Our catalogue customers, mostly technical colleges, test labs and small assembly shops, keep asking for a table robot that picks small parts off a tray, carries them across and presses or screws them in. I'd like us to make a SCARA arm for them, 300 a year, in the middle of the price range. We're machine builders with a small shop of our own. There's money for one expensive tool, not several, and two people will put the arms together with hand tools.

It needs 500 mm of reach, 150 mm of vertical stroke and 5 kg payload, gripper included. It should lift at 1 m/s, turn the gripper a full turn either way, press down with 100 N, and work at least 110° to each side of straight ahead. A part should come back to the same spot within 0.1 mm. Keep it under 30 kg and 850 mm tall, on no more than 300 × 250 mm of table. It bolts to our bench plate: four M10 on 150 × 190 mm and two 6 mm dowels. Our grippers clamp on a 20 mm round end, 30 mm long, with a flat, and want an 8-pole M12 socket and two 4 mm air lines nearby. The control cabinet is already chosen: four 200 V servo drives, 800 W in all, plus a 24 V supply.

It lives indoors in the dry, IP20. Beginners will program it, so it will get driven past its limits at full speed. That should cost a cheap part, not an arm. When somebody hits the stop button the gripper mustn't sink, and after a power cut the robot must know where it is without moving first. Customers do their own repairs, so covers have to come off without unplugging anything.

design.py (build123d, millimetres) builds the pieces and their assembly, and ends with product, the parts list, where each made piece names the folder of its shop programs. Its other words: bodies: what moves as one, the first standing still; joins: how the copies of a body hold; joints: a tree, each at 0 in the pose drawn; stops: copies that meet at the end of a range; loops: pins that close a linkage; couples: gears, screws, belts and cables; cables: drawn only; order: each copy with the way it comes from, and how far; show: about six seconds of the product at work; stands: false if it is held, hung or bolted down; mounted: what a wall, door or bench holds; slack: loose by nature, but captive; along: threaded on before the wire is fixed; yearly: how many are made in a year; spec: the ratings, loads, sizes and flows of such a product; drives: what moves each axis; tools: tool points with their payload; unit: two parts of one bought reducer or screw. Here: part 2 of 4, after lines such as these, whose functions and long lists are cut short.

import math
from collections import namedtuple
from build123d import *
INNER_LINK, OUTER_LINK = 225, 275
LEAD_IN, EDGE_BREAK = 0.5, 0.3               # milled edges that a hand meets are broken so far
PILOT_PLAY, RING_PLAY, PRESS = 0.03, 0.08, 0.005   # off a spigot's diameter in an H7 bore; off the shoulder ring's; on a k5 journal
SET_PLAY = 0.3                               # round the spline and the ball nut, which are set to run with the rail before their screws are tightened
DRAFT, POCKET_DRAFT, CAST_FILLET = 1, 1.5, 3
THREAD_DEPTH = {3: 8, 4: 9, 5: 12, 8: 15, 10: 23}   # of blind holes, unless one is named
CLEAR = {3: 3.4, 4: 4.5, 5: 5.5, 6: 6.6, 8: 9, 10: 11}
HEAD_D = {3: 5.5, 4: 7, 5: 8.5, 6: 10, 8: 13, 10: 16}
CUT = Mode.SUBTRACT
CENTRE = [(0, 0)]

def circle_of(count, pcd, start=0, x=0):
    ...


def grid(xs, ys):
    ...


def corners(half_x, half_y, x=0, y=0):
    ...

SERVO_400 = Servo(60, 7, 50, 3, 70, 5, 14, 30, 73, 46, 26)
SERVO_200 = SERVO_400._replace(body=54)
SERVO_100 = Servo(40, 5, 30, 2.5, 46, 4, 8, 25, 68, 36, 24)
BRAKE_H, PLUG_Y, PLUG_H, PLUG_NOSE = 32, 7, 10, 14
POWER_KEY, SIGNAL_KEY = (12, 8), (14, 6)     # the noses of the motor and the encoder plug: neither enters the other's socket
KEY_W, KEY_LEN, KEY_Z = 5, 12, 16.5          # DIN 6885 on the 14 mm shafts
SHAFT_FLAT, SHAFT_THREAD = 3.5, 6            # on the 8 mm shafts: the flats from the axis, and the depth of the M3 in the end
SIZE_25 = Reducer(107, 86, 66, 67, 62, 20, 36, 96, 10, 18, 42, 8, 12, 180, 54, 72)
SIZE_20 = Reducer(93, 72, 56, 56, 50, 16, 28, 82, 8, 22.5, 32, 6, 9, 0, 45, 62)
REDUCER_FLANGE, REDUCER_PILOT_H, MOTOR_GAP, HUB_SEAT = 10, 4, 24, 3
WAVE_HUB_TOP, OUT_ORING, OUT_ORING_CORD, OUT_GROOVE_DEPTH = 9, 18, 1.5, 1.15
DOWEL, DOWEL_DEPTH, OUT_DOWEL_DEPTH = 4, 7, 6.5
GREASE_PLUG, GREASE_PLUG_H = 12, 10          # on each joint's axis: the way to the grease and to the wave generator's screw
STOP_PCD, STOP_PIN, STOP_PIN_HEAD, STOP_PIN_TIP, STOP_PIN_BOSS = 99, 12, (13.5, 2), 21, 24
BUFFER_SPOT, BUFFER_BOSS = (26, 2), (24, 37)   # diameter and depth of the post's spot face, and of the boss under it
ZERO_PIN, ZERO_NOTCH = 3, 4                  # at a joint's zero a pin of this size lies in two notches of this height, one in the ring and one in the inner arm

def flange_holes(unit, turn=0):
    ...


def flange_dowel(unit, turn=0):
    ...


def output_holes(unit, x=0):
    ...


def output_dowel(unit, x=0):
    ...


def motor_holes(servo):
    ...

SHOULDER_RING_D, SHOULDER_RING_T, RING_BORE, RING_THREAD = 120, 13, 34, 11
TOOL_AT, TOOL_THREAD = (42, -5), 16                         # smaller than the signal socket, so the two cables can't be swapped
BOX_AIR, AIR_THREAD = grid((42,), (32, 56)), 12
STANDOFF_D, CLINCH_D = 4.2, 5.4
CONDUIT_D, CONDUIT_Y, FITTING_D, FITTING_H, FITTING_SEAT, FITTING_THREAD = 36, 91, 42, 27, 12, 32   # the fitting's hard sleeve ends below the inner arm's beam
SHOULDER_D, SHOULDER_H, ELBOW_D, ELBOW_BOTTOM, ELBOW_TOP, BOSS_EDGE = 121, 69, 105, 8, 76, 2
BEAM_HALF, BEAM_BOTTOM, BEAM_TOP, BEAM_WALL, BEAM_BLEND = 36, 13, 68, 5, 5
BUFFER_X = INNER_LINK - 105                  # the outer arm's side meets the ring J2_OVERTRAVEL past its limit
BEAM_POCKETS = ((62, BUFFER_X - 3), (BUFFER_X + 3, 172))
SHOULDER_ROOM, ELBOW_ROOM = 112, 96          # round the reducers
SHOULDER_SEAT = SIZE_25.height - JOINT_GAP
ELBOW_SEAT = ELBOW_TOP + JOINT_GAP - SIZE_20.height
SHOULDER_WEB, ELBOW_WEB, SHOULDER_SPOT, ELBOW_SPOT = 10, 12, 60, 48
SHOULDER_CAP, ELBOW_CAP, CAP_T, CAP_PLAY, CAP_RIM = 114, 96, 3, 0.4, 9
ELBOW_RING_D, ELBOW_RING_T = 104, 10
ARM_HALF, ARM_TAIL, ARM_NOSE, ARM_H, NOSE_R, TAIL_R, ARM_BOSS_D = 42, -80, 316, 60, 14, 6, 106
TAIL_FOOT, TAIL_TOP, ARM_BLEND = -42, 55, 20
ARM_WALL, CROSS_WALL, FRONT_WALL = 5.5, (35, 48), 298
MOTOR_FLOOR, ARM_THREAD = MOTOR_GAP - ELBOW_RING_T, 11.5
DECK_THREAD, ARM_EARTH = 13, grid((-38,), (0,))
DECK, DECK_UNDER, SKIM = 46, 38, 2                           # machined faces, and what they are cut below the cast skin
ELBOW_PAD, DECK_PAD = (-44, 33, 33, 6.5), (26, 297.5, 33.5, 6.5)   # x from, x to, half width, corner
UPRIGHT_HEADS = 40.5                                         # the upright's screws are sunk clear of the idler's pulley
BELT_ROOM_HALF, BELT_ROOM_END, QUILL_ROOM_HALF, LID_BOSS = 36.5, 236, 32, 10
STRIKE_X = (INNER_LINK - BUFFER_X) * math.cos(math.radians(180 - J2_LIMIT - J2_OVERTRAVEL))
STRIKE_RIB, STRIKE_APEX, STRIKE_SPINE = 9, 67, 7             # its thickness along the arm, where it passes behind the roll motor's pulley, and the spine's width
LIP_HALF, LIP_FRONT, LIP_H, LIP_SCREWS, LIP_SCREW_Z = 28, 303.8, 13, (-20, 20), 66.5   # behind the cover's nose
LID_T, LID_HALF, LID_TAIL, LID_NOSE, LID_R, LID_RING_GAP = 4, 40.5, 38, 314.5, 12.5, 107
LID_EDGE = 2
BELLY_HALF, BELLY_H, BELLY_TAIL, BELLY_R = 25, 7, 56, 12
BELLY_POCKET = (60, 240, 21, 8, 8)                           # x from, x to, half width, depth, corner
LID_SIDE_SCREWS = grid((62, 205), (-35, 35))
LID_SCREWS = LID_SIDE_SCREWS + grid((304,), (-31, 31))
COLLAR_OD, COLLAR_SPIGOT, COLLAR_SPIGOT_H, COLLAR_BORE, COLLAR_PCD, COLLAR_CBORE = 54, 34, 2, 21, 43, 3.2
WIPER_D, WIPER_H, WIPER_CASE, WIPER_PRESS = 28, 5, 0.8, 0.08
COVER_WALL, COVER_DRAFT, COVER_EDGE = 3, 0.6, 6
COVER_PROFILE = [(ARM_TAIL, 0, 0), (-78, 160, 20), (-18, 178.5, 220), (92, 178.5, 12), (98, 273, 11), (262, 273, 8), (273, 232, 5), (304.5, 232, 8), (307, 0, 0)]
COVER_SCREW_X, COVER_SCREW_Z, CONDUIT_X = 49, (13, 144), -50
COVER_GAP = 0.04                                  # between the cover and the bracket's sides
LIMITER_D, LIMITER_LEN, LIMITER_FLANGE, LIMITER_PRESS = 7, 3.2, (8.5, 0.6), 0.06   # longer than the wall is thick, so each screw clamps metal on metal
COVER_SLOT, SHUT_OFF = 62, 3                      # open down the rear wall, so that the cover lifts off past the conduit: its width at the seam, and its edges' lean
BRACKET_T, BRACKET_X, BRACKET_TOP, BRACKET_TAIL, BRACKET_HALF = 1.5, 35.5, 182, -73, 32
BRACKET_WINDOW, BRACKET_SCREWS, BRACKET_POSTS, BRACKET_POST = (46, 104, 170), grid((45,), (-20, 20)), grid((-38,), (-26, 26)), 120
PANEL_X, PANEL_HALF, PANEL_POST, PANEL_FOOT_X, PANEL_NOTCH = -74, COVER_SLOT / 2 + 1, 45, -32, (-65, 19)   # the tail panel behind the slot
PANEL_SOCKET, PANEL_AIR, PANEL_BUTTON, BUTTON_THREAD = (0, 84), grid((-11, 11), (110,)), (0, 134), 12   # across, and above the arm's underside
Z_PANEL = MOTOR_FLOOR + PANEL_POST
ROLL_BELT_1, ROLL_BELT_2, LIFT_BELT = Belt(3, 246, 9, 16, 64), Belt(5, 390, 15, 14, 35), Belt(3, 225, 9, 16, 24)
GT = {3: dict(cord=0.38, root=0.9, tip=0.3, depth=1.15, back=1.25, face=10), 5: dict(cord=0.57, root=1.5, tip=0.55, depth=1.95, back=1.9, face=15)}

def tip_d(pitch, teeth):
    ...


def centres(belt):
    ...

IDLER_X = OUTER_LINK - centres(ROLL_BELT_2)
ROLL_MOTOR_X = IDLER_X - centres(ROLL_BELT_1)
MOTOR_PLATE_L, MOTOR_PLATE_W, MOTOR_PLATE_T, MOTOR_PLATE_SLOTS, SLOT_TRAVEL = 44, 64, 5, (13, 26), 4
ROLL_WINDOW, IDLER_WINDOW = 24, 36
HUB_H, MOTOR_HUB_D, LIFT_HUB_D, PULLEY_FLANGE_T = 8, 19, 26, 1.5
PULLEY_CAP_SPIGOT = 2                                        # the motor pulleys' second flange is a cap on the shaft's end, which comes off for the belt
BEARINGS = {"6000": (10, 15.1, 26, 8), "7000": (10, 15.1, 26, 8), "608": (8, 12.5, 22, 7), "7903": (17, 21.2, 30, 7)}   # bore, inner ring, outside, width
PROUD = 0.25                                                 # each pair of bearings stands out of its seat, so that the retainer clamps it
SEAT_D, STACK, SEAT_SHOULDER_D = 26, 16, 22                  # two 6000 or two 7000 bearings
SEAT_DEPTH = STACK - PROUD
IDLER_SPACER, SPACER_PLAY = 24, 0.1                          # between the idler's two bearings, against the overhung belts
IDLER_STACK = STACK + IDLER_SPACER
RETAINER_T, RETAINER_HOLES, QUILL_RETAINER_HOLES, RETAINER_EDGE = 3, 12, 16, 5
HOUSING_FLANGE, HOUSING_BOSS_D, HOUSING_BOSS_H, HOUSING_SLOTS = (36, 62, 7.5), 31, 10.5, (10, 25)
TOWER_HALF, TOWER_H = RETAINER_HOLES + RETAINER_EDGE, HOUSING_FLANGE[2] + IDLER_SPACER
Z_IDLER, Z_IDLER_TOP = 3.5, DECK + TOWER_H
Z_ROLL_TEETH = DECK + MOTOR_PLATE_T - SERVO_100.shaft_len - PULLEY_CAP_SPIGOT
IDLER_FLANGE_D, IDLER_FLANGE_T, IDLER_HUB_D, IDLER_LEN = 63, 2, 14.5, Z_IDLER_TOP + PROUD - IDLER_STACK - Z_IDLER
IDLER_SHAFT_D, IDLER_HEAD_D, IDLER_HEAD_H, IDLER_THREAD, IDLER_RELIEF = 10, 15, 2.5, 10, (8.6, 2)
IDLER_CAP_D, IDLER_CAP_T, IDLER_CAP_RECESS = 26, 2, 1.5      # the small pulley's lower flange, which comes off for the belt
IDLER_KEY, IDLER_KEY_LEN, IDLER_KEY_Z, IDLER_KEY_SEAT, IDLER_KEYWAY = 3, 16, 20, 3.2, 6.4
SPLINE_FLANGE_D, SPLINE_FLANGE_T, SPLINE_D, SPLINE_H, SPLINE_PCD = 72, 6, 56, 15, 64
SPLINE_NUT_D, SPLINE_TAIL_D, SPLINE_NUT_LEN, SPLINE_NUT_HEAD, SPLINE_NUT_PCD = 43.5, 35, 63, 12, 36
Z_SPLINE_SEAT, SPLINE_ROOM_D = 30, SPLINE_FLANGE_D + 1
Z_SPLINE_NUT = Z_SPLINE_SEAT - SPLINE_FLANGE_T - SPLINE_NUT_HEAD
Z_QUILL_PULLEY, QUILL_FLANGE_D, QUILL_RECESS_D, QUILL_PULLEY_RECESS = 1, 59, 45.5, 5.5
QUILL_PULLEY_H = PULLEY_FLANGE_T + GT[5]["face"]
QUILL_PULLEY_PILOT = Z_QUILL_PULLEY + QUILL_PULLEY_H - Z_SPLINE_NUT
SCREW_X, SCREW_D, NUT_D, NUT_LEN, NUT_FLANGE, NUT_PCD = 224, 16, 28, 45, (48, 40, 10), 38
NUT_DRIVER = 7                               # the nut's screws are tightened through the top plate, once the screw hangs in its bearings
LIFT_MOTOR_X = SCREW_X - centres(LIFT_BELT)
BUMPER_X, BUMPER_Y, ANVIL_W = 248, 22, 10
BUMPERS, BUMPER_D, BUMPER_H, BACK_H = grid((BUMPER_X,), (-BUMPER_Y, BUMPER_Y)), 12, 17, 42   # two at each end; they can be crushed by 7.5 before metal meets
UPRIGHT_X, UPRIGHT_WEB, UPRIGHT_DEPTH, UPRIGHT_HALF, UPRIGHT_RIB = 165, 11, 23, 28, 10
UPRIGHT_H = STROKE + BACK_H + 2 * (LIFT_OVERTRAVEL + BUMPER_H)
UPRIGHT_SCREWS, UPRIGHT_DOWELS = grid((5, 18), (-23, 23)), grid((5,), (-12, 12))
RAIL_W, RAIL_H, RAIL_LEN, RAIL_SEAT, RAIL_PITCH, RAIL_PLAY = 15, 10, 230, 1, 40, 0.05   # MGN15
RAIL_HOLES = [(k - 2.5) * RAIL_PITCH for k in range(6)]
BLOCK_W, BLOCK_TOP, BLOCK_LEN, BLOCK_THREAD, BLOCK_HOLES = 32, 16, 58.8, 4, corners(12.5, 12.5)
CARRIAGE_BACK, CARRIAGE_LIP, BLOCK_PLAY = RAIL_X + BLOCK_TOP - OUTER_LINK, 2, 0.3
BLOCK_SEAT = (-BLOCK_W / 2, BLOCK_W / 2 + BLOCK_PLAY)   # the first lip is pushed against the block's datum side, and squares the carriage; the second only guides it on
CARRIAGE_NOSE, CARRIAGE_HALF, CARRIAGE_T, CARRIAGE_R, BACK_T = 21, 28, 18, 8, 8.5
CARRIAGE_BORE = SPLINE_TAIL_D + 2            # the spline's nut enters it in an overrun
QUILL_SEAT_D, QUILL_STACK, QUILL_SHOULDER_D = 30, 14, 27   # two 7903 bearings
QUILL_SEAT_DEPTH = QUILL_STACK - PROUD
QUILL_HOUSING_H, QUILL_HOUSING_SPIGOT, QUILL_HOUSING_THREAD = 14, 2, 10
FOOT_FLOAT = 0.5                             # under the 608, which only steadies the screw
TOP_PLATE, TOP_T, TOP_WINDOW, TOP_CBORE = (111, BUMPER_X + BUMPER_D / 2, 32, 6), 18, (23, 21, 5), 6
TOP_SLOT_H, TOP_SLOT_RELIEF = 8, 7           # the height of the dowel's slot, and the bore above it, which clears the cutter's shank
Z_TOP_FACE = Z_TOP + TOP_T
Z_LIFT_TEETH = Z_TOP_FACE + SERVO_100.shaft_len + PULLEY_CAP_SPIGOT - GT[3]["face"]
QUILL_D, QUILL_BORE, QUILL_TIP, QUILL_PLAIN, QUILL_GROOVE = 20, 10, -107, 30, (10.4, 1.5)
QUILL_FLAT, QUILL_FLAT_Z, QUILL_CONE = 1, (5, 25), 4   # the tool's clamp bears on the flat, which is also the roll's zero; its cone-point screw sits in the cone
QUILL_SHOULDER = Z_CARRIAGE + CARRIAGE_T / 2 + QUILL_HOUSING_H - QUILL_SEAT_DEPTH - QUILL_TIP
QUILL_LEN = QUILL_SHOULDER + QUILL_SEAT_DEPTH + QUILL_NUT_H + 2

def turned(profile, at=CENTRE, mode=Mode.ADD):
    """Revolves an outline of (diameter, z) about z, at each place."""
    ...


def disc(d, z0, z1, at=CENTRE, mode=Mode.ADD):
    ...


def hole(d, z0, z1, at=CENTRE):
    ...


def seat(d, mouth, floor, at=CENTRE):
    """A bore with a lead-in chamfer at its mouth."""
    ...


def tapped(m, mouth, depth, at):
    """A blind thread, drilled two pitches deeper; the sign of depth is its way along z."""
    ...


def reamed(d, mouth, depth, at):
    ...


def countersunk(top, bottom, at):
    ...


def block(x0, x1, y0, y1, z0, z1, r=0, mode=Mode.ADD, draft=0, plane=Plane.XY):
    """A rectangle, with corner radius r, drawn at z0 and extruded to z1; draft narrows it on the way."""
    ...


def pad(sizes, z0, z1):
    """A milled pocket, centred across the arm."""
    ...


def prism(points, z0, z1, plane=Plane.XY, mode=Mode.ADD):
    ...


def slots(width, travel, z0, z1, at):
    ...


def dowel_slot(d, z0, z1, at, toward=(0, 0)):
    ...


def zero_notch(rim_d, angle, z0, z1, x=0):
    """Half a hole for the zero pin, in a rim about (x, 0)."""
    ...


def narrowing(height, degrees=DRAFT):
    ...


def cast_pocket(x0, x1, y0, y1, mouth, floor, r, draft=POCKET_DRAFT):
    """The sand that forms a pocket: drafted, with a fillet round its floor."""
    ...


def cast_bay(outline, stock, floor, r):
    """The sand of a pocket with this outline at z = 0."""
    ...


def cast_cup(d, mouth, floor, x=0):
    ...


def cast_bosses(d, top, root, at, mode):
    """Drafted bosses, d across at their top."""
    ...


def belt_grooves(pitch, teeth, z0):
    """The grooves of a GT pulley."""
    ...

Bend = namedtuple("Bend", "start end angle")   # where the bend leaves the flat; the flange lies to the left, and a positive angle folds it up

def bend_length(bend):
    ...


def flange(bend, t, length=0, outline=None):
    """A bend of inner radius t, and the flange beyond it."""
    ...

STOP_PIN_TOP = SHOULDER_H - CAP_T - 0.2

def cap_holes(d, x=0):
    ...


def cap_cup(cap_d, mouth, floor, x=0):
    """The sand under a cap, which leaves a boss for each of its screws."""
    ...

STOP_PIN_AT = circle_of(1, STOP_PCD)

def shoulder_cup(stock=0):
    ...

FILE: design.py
def inner_casting(stock=0):
    """Two bosses and a ribbed beam, parted at the beam's top."""
    def cone(d, low, high):
        return [(0, low), (d - 2 * narrowing(BEAM_TOP - low), low), (d, BEAM_TOP), (d - 2 * narrowing(high - BEAM_TOP), high), (0, high)]
    with BuildPart() as shoulder:
        turned([(0, -stock), (SHOULDER_D - 2 * narrowing(BEAM_TOP + stock), -stock), (SHOULDER_D, BEAM_TOP),
                (SHOULDER_D - 2 * (SHOULDER_H + stock - BEAM_TOP), SHOULDER_H + stock), (0, SHOULDER_H + stock)])
    with BuildPart() as elbow:
        turned(cone(ELBOW_D, ELBOW_BOTTOM, ELBOW_TOP + stock), [(INNER_LINK, 0)])
        fillet(elbow.edges().group_by(Axis.Z)[0], BOSS_EDGE)
    with BuildPart() as casting:
        with BuildSketch(Plane.XY.offset(BEAM_TOP)) as plan:
            Rectangle(INNER_LINK, 2 * BEAM_HALF, align=(Align.MIN, Align.CENTER))
            for x, d in ((0, SHOULDER_D), (INNER_LINK, ELBOW_D)):
                with Locations((x, 0)):
                    Circle(d / 2 - 0.1)
            fillet(plan.vertices().filter_by(lambda corner: abs(corner.Y) > 1), BEAM_BLEND)
        extrude(amount=BEAM_BOTTOM - BEAM_TOP, taper=DRAFT)
        fillet(casting.edges().group_by(Axis.Z)[0], BOSS_EDGE)
        add([shoulder.part, elbow.part])
        half = BEAM_HALF - narrowing(BEAM_TOP - BEAM_BOTTOM) - BEAM_WALL
        for x0, x1 in BEAM_POCKETS:
            add(cast_pocket(x0, x1, -half, half, BEAM_BOTTOM, BEAM_TOP - BEAM_WALL - 1, 8), mode=CUT)
        add(cast_cup(BUFFER_BOSS[0], BEAM_TOP - 1, BEAM_TOP - BUFFER_BOSS[1], BUFFER_X))
        add(shoulder_cup(stock), mode=CUT)
        add(cap_cup(ELBOW_CAP, ELBOW_BOTTOM, ELBOW_SEAT - ELBOW_WEB - SKIM, INNER_LINK), mode=CUT)
    return casting.part


def make_inner_arm():
    elbow = [(INNER_LINK, 0)]
    shoulder_floor, elbow_floor = SHOULDER_SEAT - HUB_SEAT, ELBOW_SEAT + HUB_SEAT
    with BuildPart() as part:
        add(inner_casting())
        seat(SHOULDER_ROOM, 0, shoulder_floor)
        seat(SIZE_25.hub, shoulder_floor, SHOULDER_SEAT)
        hole(CLEAR[8], SHOULDER_SEAT, SHOULDER_H, output_holes(SIZE_25))
        reamed(DOWEL, SHOULDER_SEAT, OUT_DOWEL_DEPTH, output_dowel(SIZE_25))
        hole(SHOULDER_SPOT, SHOULDER_SEAT + SHOULDER_WEB, SHOULDER_H)
        seat(SHOULDER_CAP, SHOULDER_H, SHOULDER_H - CAP_T)
        tapped(3, SHOULDER_H - CAP_T, -THREAD_DEPTH[3], cap_holes(SHOULDER_CAP))
        hole(GREASE_PLUG, SHOULDER_SEAT, SHOULDER_H)
        hole(STOP_PIN, shoulder_floor, SHOULDER_H, STOP_PIN_AT)
        hole(STOP_PIN_HEAD[0] + 0.5, STOP_PIN_TOP - STOP_PIN_HEAD[1], SHOULDER_H - CAP_T, STOP_PIN_AT)
        zero_notch(SHOULDER_RING_D, 0, 0, ZERO_NOTCH)
        hole(BUFFER_SPOT[0], BEAM_TOP - BUFFER_SPOT[1], BEAM_TOP, [(BUFFER_X, 0)])
        tapped(10, BEAM_TOP - BUFFER_SPOT[1], -THREAD_DEPTH[10], [(BUFFER_X, 0)])
        seat(ELBOW_ROOM, ELBOW_TOP, elbow_floor, elbow)
        seat(SIZE_20.hub, elbow_floor, ELBOW_SEAT, elbow)
        hole(CLEAR[6], ELBOW_BOTTOM, ELBOW_SEAT, output_holes(SIZE_20, INNER_LINK))
        reamed(DOWEL, ELBOW_SEAT, -OUT_DOWEL_DEPTH, output_dowel(SIZE_20, INNER_LINK))
        hole(ELBOW_SPOT, ELBOW_BOTTOM, ELBOW_SEAT - ELBOW_WEB, elbow)
        seat(ELBOW_CAP, ELBOW_BOTTOM, ELBOW_BOTTOM + CAP_T, elbow)
        tapped(3, ELBOW_BOTTOM + CAP_T, THREAD_DEPTH[3], cap_holes(ELBOW_CAP, INNER_LINK))
        hole(GREASE_PLUG, ELBOW_BOTTOM, ELBOW_SEAT, elbow)
        zero_notch(ELBOW_RING_D, 90, ELBOW_TOP - ZERO_NOTCH, ELBOW_TOP, INNER_LINK)
    return part.part


def arm_cap(d):
    with BuildPart() as part:
        disc(d - CAP_PLAY, -CAP_T, 0)
        countersunk(0, -CAP_T, cap_holes(d))
    return part.part


def make_shoulder_cap():
    return arm_cap(SHOULDER_CAP)


def make_elbow_cap():
    return arm_cap(ELBOW_CAP)


# ================================================================ outer arm
def slope_tail(shift=0):
    slope, low, high = (TAIL_FOOT - ARM_TAIL) / TAIL_TOP, -9, ARM_H + 19
    prism([(TAIL_FOOT + shift - low * slope, low), (TAIL_FOOT + shift - high * slope, high), (2 * ARM_TAIL, high), (2 * ARM_TAIL, low)], -ARM_BOSS_D, ARM_BOSS_D,
          Plane.XZ, CUT)


def outer_tray(stock=0):
    """The cored room above the motor's floor and the deck."""
    top, inside = ARM_H + stock, ARM_HALF - ARM_WALL + narrowing(stock)
    with BuildPart() as tray:
        add(cast_pocket(ARM_TAIL + ARM_WALL, CROSS_WALL[0], -inside, inside, top, MOTOR_FLOOR + SKIM, 6))
        slope_tail(ARM_WALL + 1.5)
        add(cast_pocket(0, FRONT_WALL + narrowing(top - DECK - SKIM, POCKET_DRAFT), -inside, inside, top, DECK + SKIM, 6))
    return tray.part


def belt_room(stock=0):
    """The sand under the deck: it leaves the ribs behind the elbow's stop, bosses for the lid's screws, and a ring for the spline's flange."""
    ceiling, ring, flare = DECK_UNDER - SKIM, Z_SPLINE_SEAT - SKIM, narrowing(stock, POCKET_DRAFT)
    half, spine, front = BELT_ROOM_HALF, STRIKE_SPINE / 2, STRIKE_X + STRIKE_RIB / 2
    root = STRIKE_APEX - STRIKE_RIB + (front - STRIKE_APEX) * spine / half
    with BuildPart() as sand:
        add(cast_bay([(STRIKE_APEX, 0), (front, -half), (BELT_ROOM_END, -half), (BELT_ROOM_END, half), (front, half)], stock, ceiling, 8))
        bay = cast_bay([(CROSS_WALL[1], spine), (root, spine), (front - STRIKE_RIB, half), (CROSS_WALL[1], half)], stock, ceiling, 5)
        add([bay, bay.mirror(Plane.XZ)])
        add(cast_pocket(SCREW_X - 12, OUTER_LINK, -QUILL_ROOM_HALF - flare, QUILL_ROOM_HALF + flare, -stock, ring, 8 + flare))
        add(cast_cup(SPLINE_ROOM_D - 2 * SKIM + 2 * flare, -stock, ring, OUTER_LINK))
        add(cast_cup(SPLINE_D - 3 * SKIM, ring, DECK - 6, OUTER_LINK))
        cast_bosses(LID_BOSS - 2 * flare, -stock, ceiling, LID_SIDE_SCREWS, CUT)
    return sand.part


def outer_casting(stock=0):
    """A tray with a round boss and a sloped tail, parted at its rim: motors stand on its deck, belts run under it."""
    top, grow = ARM_H + stock, narrowing(stock)
    with BuildPart() as casting:
        with BuildSketch(Plane.XY.offset(top)) as plan:
            with Locations(((ARM_TAIL + ARM_NOSE) / 2, 0)):
                Rectangle(ARM_NOSE - ARM_TAIL + 2 * grow, 2 * (ARM_HALF + grow))
            fillet(plan.vertices().group_by(Axis.X)[-1], NOSE_R + grow)
            fillet(plan.vertices().group_by(Axis.X)[0], TAIL_R + grow)
            Circle(ARM_BOSS_D / 2 + grow)
            fillet(plan.vertices().filter_by(lambda corner: abs(corner.X) < ARM_HALF), ARM_BLEND)
        extrude(amount=-top - stock, taper=DRAFT)
        slope_tail()
        turned([(0, -stock), (ARM_BOSS_D - 2 * narrowing(top), -stock), (ARM_BOSS_D + 2 * grow, top), (0, top)])
        add(outer_tray(stock), mode=CUT)
        add(belt_room(stock), mode=CUT)
    return casting.part


LIP_FACE = Plane.YZ.offset(LIP_FRONT)
LIP_BACK = FRONT_WALL + 0.8
ARM_DOWELS = [(UPRIGHT_X + x, y) for x, y in UPRIGHT_DOWELS]
ARM_UPRIGHT_SCREWS = [(UPRIGHT_X + x, y) for x, y in UPRIGHT_SCREWS]
ROLL_PLATE_SCREWS, IDLER_SCREWS = corners(*MOTOR_PLATE_SLOTS, ROLL_MOTOR_X), corners(*HOUSING_SLOTS, IDLER_X)
DECK_SCREWS = BRACKET_SCREWS + ROLL_PLATE_SCREWS + IDLER_SCREWS
SPLINE_SCREWS = circle_of(6, SPLINE_PCD, 0, OUTER_LINK)
# The reducer's two rear screws lie under the motor's milled floor and are tapped right through it; the other six end in the walls
REDUCER_THROUGH = [(x, y) for x, y in flange_holes(SIZE_20) if ELBOW_PAD[0] < x < ELBOW_PAD[1] and abs(y) < ELBOW_PAD[2]]
REDUCER_BLIND = [at for at in flange_holes(SIZE_20) if at not in REDUCER_THROUGH]


def make_outer_arm():
    under, quill, screw = DECK_UNDER - SKIM - 2, [(OUTER_LINK, 0)], [(SCREW_X, 0)]
    _, _, foot_d, foot_h = BEARINGS["608"]
    with BuildPart() as part:
        add(outer_casting())
        block(LIP_BACK, LIP_FRONT, -LIP_HALF, LIP_HALF, ARM_H, ARM_H + LIP_H, 2)
        with Locations(LIP_FACE):
            hole(4, 0, LIP_BACK - LIP_FRONT, grid(LIP_SCREWS, (LIP_SCREW_Z,)))
        pad(ELBOW_PAD, MOTOR_FLOOR, ARM_H)
        pad(DECK_PAD, DECK, ARM_H)
        seat(SERVO_200.pilot, MOTOR_FLOOR, MOTOR_FLOOR / 2)
        seat(SERVO_200.pilot, 0, MOTOR_FLOOR / 2)
        hole(5, 0, MOTOR_FLOOR, motor_holes(SERVO_200))
        hole(4, 0, MOTOR_FLOOR, BRACKET_POSTS + ARM_EARTH)
        tapped(5, 0, ARM_THREAD, REDUCER_BLIND)
        hole(5, 0, MOTOR_FLOOR, REDUCER_THROUGH)
        reamed(DOWEL, 0, DOWEL_DEPTH, flange_dowel(SIZE_20))
        hole(ROLL_WINDOW, under, DECK, [(ROLL_MOTOR_X, 0)])
        hole(IDLER_WINDOW, under, DECK, [(IDLER_X, 0)])
        tapped(4, DECK, -DECK_THREAD, DECK_SCREWS)
        hole(CLEAR[5], under, DECK, ARM_UPRIGHT_SCREWS)
        hole(HEAD_D[5] + 1, under, UPRIGHT_HEADS, ARM_UPRIGHT_SCREWS)
        hole(DOWEL, under, DECK, ARM_DOWELS[:1])
        dowel_slot(DOWEL, under, DECK, ARM_DOWELS[1], toward=ARM_DOWELS[0])
        tapped(4, DECK, -THREAD_DEPTH[4], BUMPERS)
        seat(foot_d, DECK, DECK - foot_h - FOOT_FLOAT, screw)
        hole(foot_d - 4, under, DECK, screw)
        hole(SPLINE_ROOM_D, 0, Z_SPLINE_SEAT, quill)
        seat(SPLINE_D + SET_PLAY, Z_SPLINE_SEAT, DECK + 1, quill)
        tapped(4, Z_SPLINE_SEAT, THREAD_DEPTH[4], SPLINE_SCREWS)
        tapped(3, 0, THREAD_DEPTH[3], LID_SCREWS)
    return part.part


def make_belt_lid():
    x0, x1, half, depth, r = BELLY_POCKET
    bottom = -LID_T - BELLY_H
    with BuildPart() as part:
        with BuildSketch() as plan:
            with Locations(((LID_TAIL + LID_NOSE) / 2, 0)):
                Rectangle(LID_NOSE - LID_TAIL, 2 * LID_HALF)
            fillet(plan.vertices().group_by(Axis.X)[-1], LID_R)
        extrude(amount=-LID_T)
        fillet(part.edges().group_by(Axis.Z)[0].filter_by(lambda edge: edge.center().X > LID_TAIL + 1), LID_EDGE)
        block(BELLY_TAIL, OUTER_LINK + 2, -BELLY_HALF, BELLY_HALF, bottom, -LID_T, BELLY_R)
        hole(COLLAR_OD + 1, bottom, -LID_T, [(OUTER_LINK, 0)])
        hole(LID_RING_GAP, bottom, 0)
        pad((x0, x1, half, r), -depth, 0)
        seat(COLLAR_SPIGOT, -LID_T, 0, [(OUTER_LINK, 0)])
        hole(3, -LID_T, 0, circle_of(3, COLLAR_PCD, 0, OUTER_LINK))
        countersunk(-LID_T, 0, LID_SCREWS)
    return part.part


def make_quill_collar():
    spigot = COLLAR_SPIGOT - PILOT_PLAY
    with BuildPart() as part:
        turned([(COLLAR_BORE, -BELLY_H), (COLLAR_OD - 2, -BELLY_H), (COLLAR_OD, 1 - BELLY_H), (COLLAR_OD, 0), (spigot, 0), (spigot, COLLAR_SPIGOT_H - LEAD_IN),
                (spigot - 2 * LEAD_IN, COLLAR_SPIGOT_H), (COLLAR_BORE, COLLAR_SPIGOT_H)])
        seat(WIPER_D, -BELLY_H, WIPER_H - BELLY_H)
        hole(CLEAR[3], -BELLY_H, 0, circle_of(3, COLLAR_PCD))
        hole(HEAD_D[3] + 0.5, -BELLY_H, COLLAR_CBORE - BELLY_H, circle_of(3, COLLAR_PCD))
    return part.part


# ================================================================ cover
def cover_half(z):
    return ARM_HALF - narrowing(z, COVER_DRAFT)


def cover_body(inset=0):
    """The stepped side profile between two drafted sides; with inset, the room inside it."""
    below, above = -20, 300
    (x0, _, _), (x1, z1, _), (x2, z2, _), (x3, _, _) = *COVER_PROFILE[:2], *COVER_PROFILE[-2:]
    outline = [(x0 + (x1 - x0) * below / z1, below), *[(x, z) for x, z, _ in COVER_PROFILE[1:-1]], (x3 + (x2 - x3) * below / z2, below)]
    with BuildPart() as body:
        with BuildSketch(Plane.XZ) as profile:
            Polygon(*reversed(outline), align=None)
            for x, z, r in COVER_PROFILE[1:-1]:
                fillet(profile.vertices().sort_by_distance((x, z, 0))[0], r)
            if inset:
                offset(amount=-inset)
        extrude(amount=ARM_HALF + 5, both=True)
        low, high = cover_half(0) + narrowing(below, COVER_DRAFT) - inset, cover_half(above) - inset
        prism([(-low, below), (low, below), (high, above), (-high, above)], 2 * ARM_TAIL, 2 * ARM_NOSE, Plane.YZ, Mode.INTERSECT)
        sides = body.faces().filter_by(lambda face: abs(face.normal_at().Y) > 0.99)
        fillet([edge for face in sides for edge in face.edges() if edge.center().Z > below + inset + 1], COVER_EDGE - inset)
        split(bisect_by=Plane.XY)
    return body.part


def cover_plug():
    """The slot for the conduit's fitting and the tail panel. It narrows upward, since the mould's halves shut on each other along its edges."""
    with BuildPart() as plug:
        with BuildSketch() as plan:
            SlotCenterPoint((ARM_TAIL, 0), (CONDUIT_X, 0), COVER_SLOT)
        extrude(amount=COVER_PROFILE[2][1] + 10, taper=SHUT_OFF)
    return plug.part


def cover_side(side, z):
    return Plane(origin=(COVER_SCREW_X, side * cover_half(z), z), x_dir=(1, 0, 0), z_dir=(0, side, narrowing(1, COVER_DRAFT)))


def cover_nose(y):
    (x2, z2, _), (x3, _, _), z = *COVER_PROFILE[-2:], LIP_SCREW_Z - ARM_H
    return Plane(origin=(x3 + (x2 - x3) * z / z2, y, z), x_dir=(0, 1, 0), z_dir=(1, 0, 0))


COVER_SCREWS = [cover_side(side, z) for side in (-1, 1) for z in COVER_SCREW_Z] + [cover_nose(y) for y in LIP_SCREWS]


def make_cover():
    with BuildPart() as part:
        add(cover_body())
        add(cover_body(COVER_WALL), mode=CUT)
        add(cover_plug(), mode=CUT)
        with Locations(*COVER_SCREWS):
            hole(LIMITER_D, 1, -COVER_WALL - 1)
    return part.part


def bracket_edge(z):
    """Where the bracket's side bends start, at height z above the deck: they follow the cover's draft."""
    return cover_half(z + DECK - ARM_H) - COVER_WALL - COVER_GAP - 2 * BRACKET_T


BRACKET_LOW, BRACKET_HIGH, BRACKET_H = ARM_H - DECK + 2, BRACKET_TOP - DECK - 8, BRACKET_TOP - DECK
BRACKET_BENDS = [Bend((BRACKET_HALF, 2 * BRACKET_T), (-BRACKET_HALF, 2 * BRACKET_T), 90),
                 Bend((-bracket_edge(BRACKET_LOW), BRACKET_LOW), (-bracket_edge(BRACKET_HIGH), BRACKET_HIGH), 90),
                 Bend((bracket_edge(BRACKET_HIGH), BRACKET_HIGH), (bracket_edge(BRACKET_LOW), BRACKET_LOW), 90),
                 Bend((-BRACKET_HALF, BRACKET_H - 2 * BRACKET_T), (BRACKET_HALF, BRACKET_H - 2 * BRACKET_T), -90)]
BRACKET_PLACE = Plane(origin=(BRACKET_X, 0, DECK), x_dir=(0, 1, 0), z_dir=(1, 0, 0)).location

def make_cover_bracket():
    """A channel across the arm: its own x is the arm's y, its y is up from the deck."""
    t, (width, z0, z1), in_arm = BRACKET_T, BRACKET_WINDOW, BRACKET_PLACE.inverse()
    edge = [(BRACKET_HALF, 2 * t), (BRACKET_HALF, BRACKET_LOW), BRACKET_BENDS[2].end, BRACKET_BENDS[2].start, (BRACKET_HALF, BRACKET_HIGH), (BRACKET_HALF, BRACKET_H - 2 * t)]
    run, tab, wide = bend_length(BRACKET_BENDS[1]), ARM_H + COVER_SCREW_Z[1] + 8 - DECK - BRACKET_LOW, 2 * (COVER_SCREW_X - BRACKET_X) - 3 * t
    side = [(0, 0), (run, 0), (run + 2, 2), (tab, 2), (tab, wide), (0, wide)]
    with BuildPart() as part:
        prism(edge + [(-x, y) for x, y in reversed(edge)], 0, t)
        flange(BRACKET_BENDS[0], t, 15)
        flange(BRACKET_BENDS[1], t, outline=side)
        flange(BRACKET_BENDS[2], t, outline=[(run - x, y) for x, y in reversed(side)])
        flange(BRACKET_BENDS[3], t, BRACKET_X - t - BRACKET_TAIL)
        block(-width / 2, width / 2, z0 - DECK, z1 - DECK, 0, t, 8, CUT)
        with Locations(in_arm):
            hole(CLEAR[4], DECK, DECK + t, BRACKET_SCREWS)
            hole(CLEAR[4], BRACKET_TOP - t, BRACKET_TOP, BRACKET_POSTS)
            hole(FITTING_THREAD + 0.4, BRACKET_TOP - t, BRACKET_TOP, [(CONDUIT_X, 0)])
        with Locations(*[in_arm * Pos(0, 0, ARM_H) * place.location for place in COVER_SCREWS[:4]]):
            hole(CLINCH_D, -COVER_WALL + 1, -COVER_WALL - t - 1)
    return part.part


PANEL_H, PANEL_TOP_HALF = BRACKET_TOP - BRACKET_T - Z_PANEL, FITTING_D / 2
PANEL_BENDS = [Bend((PANEL_HALF, 2 * BRACKET_T), (-PANEL_HALF, 2 * BRACKET_T), 90),
               Bend((-PANEL_TOP_HALF, PANEL_H - 2 * BRACKET_T), (PANEL_TOP_HALF, PANEL_H - 2 * BRACKET_T), 90)]
PANEL_PLACE = Plane(origin=(PANEL_X, 0, Z_PANEL), x_dir=(0, 1, 0), z_dir=(1, 0, 0)).location
PANEL_FACE = Plane(origin=(PANEL_X, 0, 0), x_dir=(0, -1, 0), z_dir=(-1, 0, 0)).location


def make_tail_panel():
    """It closes the cover's slot. Its foot is clamped between the posts, its top by the conduit's fitting."""
    t, (notch_x, notch_half), in_arm = BRACKET_T, PANEL_NOTCH, PANEL_PLACE.inverse()
    with BuildPart() as part:
        block(-PANEL_HALF, PANEL_HALF, 2 * t, PANEL_H - 4 * t, 0, t)
        block(-PANEL_TOP_HALF, PANEL_TOP_HALF, 2 * t, PANEL_H - 2 * t, 0, t)
        flange(PANEL_BENDS[0], t, PANEL_FOOT_X - PANEL_X - 2 * t)
        flange(PANEL_BENDS[1], t, CONDUIT_X + PANEL_TOP_HALF - PANEL_X - 2 * t)
        block(notch_x, 0, -notch_half, notch_half, Z_PANEL, Z_PANEL + t, 5, CUT, plane=Plane(in_arm))
        with Locations(in_arm):
            hole(CLEAR[4], Z_PANEL, Z_PANEL + t, BRACKET_POSTS)
            hole(FITTING_THREAD + 0.4, BRACKET_TOP - 2 * t, BRACKET_TOP - t, [(CONDUIT_X, 0)])
        with Locations(in_arm * PANEL_FACE):
            hole(TOOL_THREAD + 0.4, 0, -t, [PANEL_SOCKET])
            hole(AIR_THREAD + 0.4, 0, -t, PANEL_AIR)
            hole(BUTTON_THREAD + 0.4, 0, -t, [PANEL_BUTTON])
    return part.part


# ================================================================ roll and lift drives
def make_motor_plate():
    with BuildPart() as part:
        block(-MOTOR_PLATE_L / 2, MOTOR_PLATE_L / 2, -MOTOR_PLATE_W / 2, MOTOR_PLATE_W / 2, 0, MOTOR_PLATE_T, 3)
        hole(SERVO_100.pilot + 0.2, 0, MOTOR_PLATE_T)
        hole(4, 0, MOTOR_PLATE_T, motor_holes(SERVO_100))
        slots(CLEAR[4], SLOT_TRAVEL, 0, MOTOR_PLATE_T, corners(*MOTOR_PLATE_SLOTS))
    return part.part


def set_screw_planes(hub_d):
    return [Plane(origin=(x * hub_d / 2, y * hub_d / 2, -HUB_H / 2), z_dir=(x, y, 0)) for x, y in ((1, 0), (0, 1))]


def hub_pulley(teeth, hub_d):
    """A 3GT pulley whose hub is a flange; two set screws bear on the shaft's flats."""
    face = GT[3]["face"]
    with BuildPart() as part:
        disc(tip_d(3, teeth), 0, face)
        belt_grooves(3, teeth, 0)
        disc(hub_d, -HUB_H, 0)
        seat(SERVO_100.shaft, -HUB_H, 0)
        seat(SERVO_100.shaft, face, 0)
        with Locations(*set_screw_planes(hub_d)):
            hole(4, 0, -hub_d / 2)
    return part.part


def make_motor_pulley():
    """The roll and the lift motor carry the same pulley."""
    return hub_pulley(ROLL_BELT_1.small, MOTOR_HUB_D)


def make_pulley_cap():
    """The motor pulley's second flange: its spigot stands on the shaft's end."""
    spigot = SERVO_100.shaft - SPACER_PLAY
    with BuildPart() as part:
        turned([(CLEAR[3], -PULLEY_CAP_SPIGOT), (spigot, -PULLEY_CAP_SPIGOT), (spigot, 0), (MOTOR_HUB_D, 0), (MOTOR_HUB_D, PULLEY_FLANGE_T), (CLEAR[3], PULLEY_FLANGE_T)])
    return part.part


def make_lift_pulley():
    return hub_pulley(LIFT_BELT.large, LIFT_HUB_D)


def make_idler_pulley():
    small, large = GT[5]["face"], GT[3]["face"]
    flange_top = Z_ROLL_TEETH - Z_IDLER
    with BuildPart() as part:
        disc(tip_d(5, ROLL_BELT_2.small), 0, small)
        belt_grooves(5, ROLL_BELT_2.small, 0)
        disc(tip_d(3, ROLL_BELT_1.large), flange_top, flange_top + large)
        belt_grooves(3, ROLL_BELT_1.large, flange_top)
        disc(IDLER_CAP_D, small, flange_top)
        disc(IDLER_FLANGE_D, flange_top - IDLER_FLANGE_T, flange_top)
        disc(IDLER_HUB_D, flange_top + large, IDLER_LEN)
        seat(IDLER_SHAFT_D, 0, IDLER_LEN)
        block(0, IDLER_KEYWAY, -IDLER_KEY / 2, IDLER_KEY / 2, 0, IDLER_LEN, mode=CUT)
    return part.part


def make_idler_cap():
    """It cups the head of the idler's shaft."""
    with BuildPart() as part:
        disc(IDLER_CAP_D, -IDLER_CAP_T, IDLER_CAP_RECESS)
        hole(IDLER_HEAD_D + SPACER_PLAY, 0, IDLER_CAP_RECESS)
        hole(CLEAR[3], -IDLER_CAP_T, 0)
    return part.part


IDLER_SHAFT_TOP = IDLER_LEN + IDLER_STACK + IDLER_THREAD


def make_idler_shaft():
    """Its top has an M10 x 1 thread for the lock nut."""
    d, top, (relief_d, relief), run = IDLER_SHAFT_D, IDLER_SHAFT_TOP, IDLER_RELIEF, IDLER_LEN + IDLER_STACK
    with BuildPart() as part:
        turned([(0, -IDLER_HEAD_H), (IDLER_HEAD_D, -IDLER_HEAD_H), (IDLER_HEAD_D, 0), (d, 0), (d, run - 0.5), (relief_d, run - 0.5), (relief_d, run + relief - 0.5),
                (d, run + relief - 0.5), (d, top - 0.7), (d - 1.4, top), (0, top)])
        with BuildSketch(Plane.YZ.offset(IDLER_KEY_SEAT)):
            with Locations((0, IDLER_KEY_Z)):
                SlotOverall(IDLER_KEY_LEN, IDLER_KEY, rotation=90)
        extrude(amount=d, mode=CUT)
        tapped(3, -IDLER_HEAD_H, THREAD_DEPTH[3], CENTRE)
    return part.part


def make_idler_housing():
    length, width, t = HOUSING_FLANGE
    with BuildPart() as part:
        block(-length / 2, length / 2, -width / 2, width / 2, 0, t, 4)
        block(-TOWER_HALF, TOWER_HALF, -TOWER_HALF, TOWER_HALF, t, TOWER_H, RETAINER_EDGE)
        disc(HOUSING_BOSS_D, -HOUSING_BOSS_H, 0)
        seat(SEAT_D, TOWER_H, TOWER_H + PROUD - IDLER_STACK)
        hole(SEAT_SHOULDER_D, -HOUSING_BOSS_H, TOWER_H)
        tapped(3, TOWER_H, -THREAD_DEPTH[3], corners(RETAINER_HOLES, RETAINER_HOLES))
        slots(CLEAR[4], SLOT_TRAVEL, 0, t, corners(*HOUSING_SLOTS))
    return part.part


INNER_SPACER, OUTER_SPACER = (IDLER_SHAFT_D + SPACER_PLAY, IDLER_HUB_D), (SEAT_SHOULDER_D, SEAT_D - SPACER_PLAY)   # bore and outside


def make_inner_spacer():
    with BuildPart() as part:
        disc(INNER_SPACER[1], 0, IDLER_SPACER)
        hole(INNER_SPACER[0], 0, IDLER_SPACER)
    return part.part


def make_outer_spacer():
    with BuildPart() as part:
        disc(OUTER_SPACER[1], 0, IDLER_SPACER)
        hole(OUTER_SPACER[0], 0, IDLER_SPACER)
    return part.part


def retainer(pitch, bore, notches=()):
    half = pitch + RETAINER_EDGE
    with BuildPart() as part:
        block(-half, half, -half, half, 0, RETAINER_T, RETAINER_EDGE - 1)
        hole(bore, 0, RETAINER_T)
        hole(CLEAR[3], 0, RETAINER_T, corners(pitch, pitch))
        for at in notches:
            hole(NUT_DRIVER, 0, RETAINER_T, [at])
    return part.part


def make_bearing_retainer():
    """On the top plate it lies diagonally, with its notches over the ball nut's screws."""
    return retainer(RETAINER_HOLES, SEAT_SHOULDER_D, circle_of(4, NUT_PCD))


def make_quill_retainer():
    return retainer(QUILL_RETAINER_HOLES, QUILL_SHOULDER_D)


def make_quill_pulley():
    with BuildPart() as part:
        disc(tip_d(5, ROLL_BELT_2.large), PULLEY_FLANGE_T, QUILL_PULLEY_H)
        belt_grooves(5, ROLL_BELT_2.large, PULLEY_FLANGE_T)
        disc(QUILL_FLANGE_D, 0, PULLEY_FLANGE_T)
        hole(COLLAR_BORE, 0, QUILL_PULLEY_H)
        seat(SPLINE_NUT_D, QUILL_PULLEY_H, QUILL_PULLEY_H - QUILL_PULLEY_PILOT)
        hole(QUILL_RECESS_D, 0, QUILL_PULLEY_RECESS)
        hole(CLEAR[5], 0, QUILL_PULLEY_H, circle_of(6, SPLINE_NUT_PCD))
    return part.part


def make_upright():
    """A channel that carries the rail in its floor."""
    inside, rail = UPRIGHT_HALF - UPRIGHT_RIB, (RAIL_W + RAIL_PLAY) / 2
    with BuildPart() as part:
        block(0, UPRIGHT_DEPTH, -UPRIGHT_HALF, UPRIGHT_HALF, 0, UPRIGHT_H)
        block(UPRIGHT_WEB, UPRIGHT_DEPTH, -inside, inside, 0, UPRIGHT_H, mode=CUT)
        block(UPRIGHT_WEB - RAIL_SEAT, UPRIGHT_WEB, -rail, rail, 0, UPRIGHT_H, mode=CUT)
        with Locations(Plane.YZ):
            hole(3, 0, UPRIGHT_WEB, [(0, UPRIGHT_H / 2 + z) for z in RAIL_HOLES])
        for end, way in ((0, 1), (UPRIGHT_H, -1)):
            tapped(5, end, way * THREAD_DEPTH[5], UPRIGHT_SCREWS)
            reamed(DOWEL, end, way * DOWEL_DEPTH, UPRIGHT_DOWELS)
    return part.part


LIFT_PLATE_SCREWS = corners(*MOTOR_PLATE_SLOTS, LIFT_MOTOR_X)
TOP_RETAINER_SCREWS, NUT_ACCESS = circle_of(4, 2 * math.hypot(RETAINER_HOLES, RETAINER_HOLES), 0, SCREW_X), circle_of(4, NUT_PCD, 45, SCREW_X)


def make_top_plate():
    """Its x is the arm's."""
    x0, x1, half, r = TOP_PLATE
    long, wide, corner = TOP_WINDOW
    with BuildPart() as part:
        block(x0, x1, -half, half, 0, TOP_T, r)
        pad((LIFT_MOTOR_X - long, LIFT_MOTOR_X + long, wide, corner), 0, TOP_T)
        tapped(4, TOP_T, -THREAD_DEPTH[4], LIFT_PLATE_SCREWS)
        hole(CLEAR[5], 0, TOP_T, ARM_UPRIGHT_SCREWS)
        hole(HEAD_D[5] + 1, TOP_T - TOP_CBORE, TOP_T, ARM_UPRIGHT_SCREWS)
        hole(DOWEL, 0, TOP_T, ARM_DOWELS[:1])
        dowel_slot(DOWEL, 0, TOP_T, ARM_DOWELS[1], toward=ARM_DOWELS[0])
        hole(TOP_SLOT_RELIEF, TOP_SLOT_H, TOP_T, ARM_DOWELS[1:])
        tapped(4, 0, THREAD_DEPTH[4], BUMPERS)
        seat(SEAT_D, TOP_T, TOP_T - SEAT_DEPTH, [(SCREW_X, 0)])
        hole(SEAT_SHOULDER_D, 0, TOP_T, [(SCREW_X, 0)])
        tapped(3, TOP_T, -THREAD_DEPTH[3], TOP_RETAINER_SCREWS)
        hole(NUT_DRIVER, 0, TOP_T, NUT_ACCESS)
    return part.part


NUT_X = SCREW_X - OUTER_LINK
ANVIL_BACK, ANVIL_INSIDE = BUMPER_X - ANVIL_W / 2 - OUTER_LINK, BUMPER_Y - BUMPER_D / 2
NUT_SCREWS, QUILL_SCREWS = circle_of(4, NUT_PCD, 45, NUT_X), corners(QUILL_RETAINER_HOLES, QUILL_RETAINER_HOLES)


def make_carriage():
    """The quill's axis is its z; the back plate goes on the rail's block, and an anvil on each side meets the bumpers."""
    top, back = CARRIAGE_T / 2, CARRIAGE_BACK - CARRIAGE_LIP
    with BuildPart() as part:
        block(back, CARRIAGE_NOSE, -CARRIAGE_HALF, CARRIAGE_HALF, -top, top)
        fillet(part.edges().filter_by(Axis.Z).group_by(Axis.X)[-1], CARRIAGE_R)
        block(back, CARRIAGE_BACK + BACK_T, -CARRIAGE_HALF, CARRIAGE_HALF, -BACK_H / 2, BACK_H / 2)
        block(back, CARRIAGE_BACK, *BLOCK_SEAT, -BACK_H / 2, BACK_H / 2, mode=CUT)
        for y0, y1 in ((-CARRIAGE_HALF, -ANVIL_INSIDE), (ANVIL_INSIDE, CARRIAGE_HALF)):
            block(ANVIL_BACK, ANVIL_BACK + ANVIL_W, y0, y1, -BACK_H / 2, BACK_H / 2)
        with Locations(Plane.YZ):
            hole(CLEAR[3], CARRIAGE_BACK, CARRIAGE_BACK + BACK_T, BLOCK_HOLES)
        seat(NUT_D + SET_PLAY, top, -top, [(NUT_X, 0)])
        tapped(5, top, -THREAD_DEPTH[5], NUT_SCREWS)
        seat(CARRIAGE_BORE, top, -top)
        tapped(3, top, -QUILL_HOUSING_THREAD, QUILL_SCREWS)
    return part.part


def make_quill_housing():
    """It holds the quill's bearings above the carriage, clear of the spline's nut."""
    half = QUILL_RETAINER_HOLES + RETAINER_EDGE
    with BuildPart() as part:
        block(-half, half, -half, half, 0, QUILL_HOUSING_H, RETAINER_EDGE)
        disc(CARRIAGE_BORE - PILOT_PLAY, -QUILL_HOUSING_SPIGOT, 0)
        seat(QUILL_SEAT_D, QUILL_HOUSING_H, QUILL_HOUSING_H - QUILL_SEAT_DEPTH)
        hole(QUILL_SHOULDER_D, -QUILL_HOUSING_SPIGOT, QUILL_HOUSING_H)
        hole(CLEAR[3], 0, QUILL_HOUSING_H, QUILL_SCREWS)
    return part.part


# ================================================================ bought units
def make_servo(servo):
    """The stator's housing: flange face on z = 0, shaft toward +z."""
    half, back = servo.frame / 2, -servo.body
    with BuildPart() as part:
        block(-half, half, -half, half, back, 0, servo.frame / 12)
        hole(HEAD_D[servo.screw] + 2.5, back, -servo.flange, motor_holes(servo))
        for x, y in motor_holes(servo):
            block(min(x, 2 * x), max(x, 2 * x), min(y, 2 * y), max(y, 2 * y), back, -servo.flange, mode=CUT)
        hole(CLEAR[servo.screw], -servo.flange, 0, motor_holes(servo))
        turned([(0, 0), (servo.pilot - PILOT_PLAY, 0), (servo.pilot - PILOT_PLAY, servo.pilot_h - LEAD_IN), (servo.pilot - 1, servo.pilot_h), (0, servo.pilot_h)])
        hole(servo.shaft + 0.06, back, servo.pilot_h)
        hole(servo.frame / 2 + 0.6, back + 8 - 0.05, -10 + 0.05)
    return part.part


def make_rotor(servo, brake=0):
    """brake is the length of the holding brake behind the stator."""
    tail, tip = -servo.body - brake - 8, servo.shaft_len
    with BuildPart() as part:
        turned([(0, tail), (servo.shaft, tail), (servo.shaft, tip - LEAD_IN), (servo.shaft - 2 * LEAD_IN, tip), (0, tip)])
        disc(servo.frame / 2, 8 - servo.body, -10)
        if brake:
            disc(26, -servo.body - 12, -servo.body - 9)
        if servo.shaft > 8:
            with BuildSketch(Plane.YZ.offset(servo.shaft / 2 - 3)):
                with Locations((0, KEY_Z + KEY_LEN / 2)):
                    SlotOverall(KEY_LEN, KEY_W, rotation=90)
            extrude(amount=servo.shaft, mode=CUT)
            hole(5, tip - 10, tip)
        else:
            shaft_flats(servo.pilot_h + 2, tip)
            hole(3, tip - SHAFT_THREAD, tip)
    return part.part


def shaft_flats(z0, z1):
    block(SHAFT_FLAT, 5, -5, 5, z0, z1, mode=CUT)
    block(-5, 5, SHAFT_FLAT, 5, z0, z1, mode=CUT)


def make_brake():
    with BuildPart() as part:
        disc(SERVO_100.encoder + 1, -BRAKE_H, 0)
        hole(SERVO_100.shaft + 1, -BRAKE_H, 0)
        hole(27, -12.2, -8.8)
    return part.part


def make_encoder(servo):
    """The encoder's cap on a motor's tail, with the keyed sockets for power and signal."""
    end = -servo.encoder_h
    with BuildPart() as part:
        disc(servo.encoder, end, 0)
        fillet(part.edges().group_by(Axis.Z)[0], 2)
        hole(servo.shaft + 1, -9, 0)
        for y, key in ((-PLUG_Y, POWER_KEY), (PLUG_Y, SIGNAL_KEY)):
            prism([(x, y + v) for x, v in plug_nose(key)], end, end + 6, mode=CUT)
            block(-2.2, 2.2, y - key[1] / 2 - 0.6, y - key[1] / 2, end + 3.95, end + 6, mode=CUT)
    return part.part


def plug_nose(key):
    x, y = key[0] / 2, key[1] / 2
    return [(-x, -y), (x, -y), (x, y - 2), (x - 2, y), (-x, y)]


def make_plug(key):
    """A right-angle plug with a latch; its lead leaves toward -x."""
    side = -key[1] / 2
    with BuildPart() as part:
        block(-8, 8, -6, 6, -PLUG_H, 0, 1.5)
        prism(plug_nose(key), 0, 6)
        block(-2.6, 2.6, side, side + 1.6, 0, 6, mode=CUT)
        prism([(side + y, z) for y, z in ((0.8, 0), (0.8, 6), (0.2, 6), (-0.4, 4.4), (-0.4, 4), (0, 4), (0, 0))], -2, 2, Plane.YZ)
        with Locations(Plane.YZ):
            disc(8, -PLUG_NOSE, -7, [(0, -PLUG_H / 2)])
    return part.part


def make_reducer_housing(unit):
    """Circular spline and the crossed roller bearing's outer ring; the flange lies on z = 0."""
    top, hub, pilot = unit.height - 5, unit.hub + 0.1, unit.pilot - PILOT_PLAY
    race = (unit.depth + top) / 2
    with BuildPart() as part:
        turned([(unit.cup + 0.2, -REDUCER_PILOT_H), (pilot - 1, -REDUCER_PILOT_H), (pilot, LEAD_IN - REDUCER_PILOT_H), (pilot, 0), (unit.flange, 0),
                (unit.flange, REDUCER_FLANGE), (unit.body, REDUCER_FLANGE),
                (unit.body, top), (hub, top), (hub, race + 2.5), (hub + 5, race), (hub, race - 2.5), (hub, unit.depth - 0.1), (unit.cup + 0.2, unit.depth - 0.1)])
        hole(CLEAR[5], 0, REDUCER_FLANGE, flange_holes(unit))
        hole(DOWEL, 0, REDUCER_FLANGE, flange_dowel(unit))
    return part.part


def make_flexspline(unit):
    """The toothed cup with the output hub, which is the crossed roller bearing's inner ring."""
    hub, race, groove = unit.hub - PILOT_PLAY, (unit.depth + unit.height - 5) / 2, unit.height - OUT_GROOVE_DEPTH
    with BuildPart() as part:
        turned([(unit.cup - 1.6, -2), (unit.cup, -2), (unit.cup, unit.depth), (hub, unit.depth), (hub, race - 2.45), (hub + 4.9, race), (hub, race + 2.45),
                (hub, unit.height - LEAD_IN), (hub - 1, unit.height),
                (OUT_ORING + 3.8, unit.height), (OUT_ORING + 3.8, groove), (OUT_ORING - 0.2, groove), (OUT_ORING - 0.2, unit.height), (14, unit.height), (14, unit.depth),
                (unit.cup - 1.6, unit.depth)])
        hole(unit.out_screw, unit.height - unit.out_depth, unit.height, output_holes(unit))
        hole(DOWEL, unit.height - 6, unit.height, output_dowel(unit))
    return part.part


def make_wave_generator(unit):
    shaft, end = SERVO_400.shaft, SERVO_400.shaft_len - MOTOR_GAP
    with BuildPart() as part:
        disc(unit.cup - 1.8, -2, 6)
        disc(26, -WAVE_HUB_TOP, WAVE_HUB_TOP)
        seat(shaft, -WAVE_HUB_TOP, end)
        block(0, shaft / 2 + 2.3, -KEY_W / 2, KEY_W / 2, -WAVE_HUB_TOP, end, mode=CUT)
        hole(CLEAR[5], end, WAVE_HUB_TOP)
    return part.part


def make_key(width, length):
    """DIN 6885 A, lying along z, with its seat on x = 0."""
    with BuildPart() as part:
        with BuildSketch(Plane.YZ):
            SlotOverall(length, width, rotation=90)
        extrude(amount=width)
    return part.part


def make_quill():
    """The hollow spline shaft: its tip is 20 h7 for a split clamp, with a flat and a cone; its top has a 17 journal and M17 x 1."""
    journal = BEARINGS["7903"][0]
    with BuildPart() as part:
        turned([(QUILL_BORE, 0), (QUILL_D - 1, 0), (QUILL_D, LEAD_IN), (QUILL_D, QUILL_SHOULDER), (journal, QUILL_SHOULDER), (journal, QUILL_LEN - 0.7),
                (journal - 1.4, QUILL_LEN), (QUILL_BORE, QUILL_LEN)])
        hole(2 * QUILL_GROOVE[1], QUILL_PLAIN, QUILL_SHOULDER, circle_of(2, 2 * QUILL_GROOVE[0], 90))
        block(-QUILL_D, QUILL_FLAT - QUILL_D / 2, -QUILL_D, QUILL_D, *QUILL_FLAT_Z, mode=CUT)
        with Locations(Plane(origin=(0, QUILL_D / 2, sum(QUILL_FLAT_Z) / 2), z_dir=(0, 1, 0))):
            turned([(0, -QUILL_CONE / 2), (2 * QUILL_CONE, QUILL_CONE / 2), (0, QUILL_CONE / 2)], mode=CUT)
    return part.part


SPLINE_RACE = 6   # the support bearing's middle, above the flange


def make_spline_nut():
    d, race, ring = SPLINE_NUT_D - PILOT_PLAY, Z_SPLINE_SEAT + SPLINE_RACE - Z_SPLINE_NUT, Z_SPLINE_SEAT + SPLINE_H - Z_SPLINE_NUT
    with BuildPart() as part:
        turned([(QUILL_D + 0.06, 0), (d - 1, 0), (d, LEAD_IN), (d, race - 2), (d + 4, race), (d, race + 2), (d, ring), (SPLINE_TAIL_D, ring), (SPLINE_TAIL_D, SPLINE_NUT_LEN),
                (QUILL_D + 0.06, SPLINE_NUT_LEN)])
        disc(2 * QUILL_GROOVE[1] - 0.06, 4, SPLINE_NUT_LEN - 4, circle_of(2, 2 * QUILL_GROOVE[0], 90))
        hole(5, 0, 8, circle_of(6, SPLINE_NUT_PCD))
    return part.part


def make_spline_bearing():
    bore, d, race = SPLINE_NUT_D + 0.06, SPLINE_D - PILOT_PLAY, SPLINE_RACE
    with BuildPart() as part:
        turned([(bore, -SPLINE_FLANGE_T), (SPLINE_FLANGE_D, -SPLINE_FLANGE_T), (SPLINE_FLANGE_D, 0), (d, 0), (d, SPLINE_H - LEAD_IN), (d - 1, SPLINE_H), (bore, SPLINE_H),
                (bore, race + 2.02), (bore + 4.04, race), (bore, race - 2.02)])
        hole(CLEAR[4], -SPLINE_FLANGE_T, 0, circle_of(6, SPLINE_PCD))
    return part.part


Z_SCREW_SEAT, Z_LIFT_HUB = Z_TOP_FACE - SEAT_DEPTH, Z_LIFT_TEETH - HUB_H


def make_ball_screw():
    """z is the arm's. Ends machined for a 608 below and two 7000 above, then M10 x 1 and the pulley's seat."""
    foot, top = DECK - BEARINGS["608"][3], Z_LIFT_TEETH + GT[3]["face"]
    with BuildPart() as part:
        turned([(0, foot), (7, foot), (8 + PRESS, foot + LEAD_IN), (8 + PRESS, DECK), (12, DECK), (12, DECK + 2), (SCREW_D, DECK + 2), (SCREW_D, Z_SCREW_SEAT - 4),
                (14, Z_SCREW_SEAT - 4), (14, Z_SCREW_SEAT),
                (10, Z_SCREW_SEAT), (10, Z_LIFT_HUB), (8, Z_LIFT_HUB), (8, top - LEAD_IN), (7, top), (0, top)])
        shaft_flats(Z_LIFT_HUB + 1, top)
    return part.part


def make_ball_nut():
    d, flats, t = NUT_FLANGE
    with BuildPart() as part:
        disc(d, 0, t)
        block(-flats / 2, flats / 2, -d, d, 0, t, mode=Mode.INTERSECT)
        disc(NUT_D - PILOT_PLAY, t - NUT_LEN, 0)
        hole(SCREW_D + 0.06, t - NUT_LEN, t)
        hole(CLEAR[5], 0, t, circle_of(4, NUT_PCD, 45))
    return part.part


def rail_section(play):
    half = RAIL_W / 2 + play
    side = [(half, 0), (half, 5.5 + play), (half - 1.3, 6.8 + play), (half - 1.3, 7.2 - play), (half, 8.5 - play), (half, RAIL_H + play)]
    return side + [(-x, y) for x, y in reversed(side)]


def make_rail():
    """It lies on z = 0 and runs along y."""
    with BuildPart() as part:
        prism(rail_section(0), -RAIL_LEN / 2, RAIL_LEN / 2, Plane.XZ)
        hole(3.5, 0, RAIL_H, grid((0,), RAIL_HOLES))
        hole(6, RAIL_H - 4.5, RAIL_H, grid((0,), RAIL_HOLES))
    return part.part


def make_rail_block():
    with BuildPart() as part:
        block(-BLOCK_W / 2, BLOCK_W / 2, -BLOCK_LEN / 2, BLOCK_LEN / 2, 4, BLOCK_TOP)
        prism(rail_section(0.03), -BLOCK_LEN / 2, BLOCK_LEN / 2, Plane.XZ, CUT)
        hole(3, BLOCK_TOP - BLOCK_THREAD, BLOCK_TOP, BLOCK_HOLES)
    return part.part


def make_belt(belt):
    """The belt's back round both pulleys, the small one at the origin."""
    run, small, large = centres(belt), tip_d(belt.pitch, belt.small) / 2, tip_d(belt.pitch, belt.large) / 2
    sin = (large - small) / run
    cos = math.sqrt(1 - sin * sin)
    with BuildPart() as part:
        with BuildSketch():
            for grow, mode in ((GT[belt.pitch]["back"], Mode.ADD), (0, CUT)):
                a, b = small + grow, large + grow
                with BuildLine():
                    ThreePointArc((-a * sin, a * cos), (-a, 0), (-a * sin, -a * cos))
                    Line((-a * sin, -a * cos), (run - b * sin, -b * cos))
                    ThreePointArc((run - b * sin, -b * cos), (run + b, 0), (run - b * sin, b * cos))
                    Line((run - b * sin, b * cos), (-a * sin, a * cos))
                make_face(mode=mode)
        extrude(amount=belt.width)
    return part.part


def make_ring(bore, d, z0, z1):
    with BuildPart() as part:
        turned([(bore, z0), (d, z0), (d, z1), (bore, z1)])
    return part.part


def make_inner_ring(name):
    bore, inner, _, width = BEARINGS[name]
    return make_ring(bore, inner, 0, width)


def make_outer_ring(name):
    _, inner, d, width = BEARINGS[name]
    return make_ring(inner + 0.1, d, 0, width)
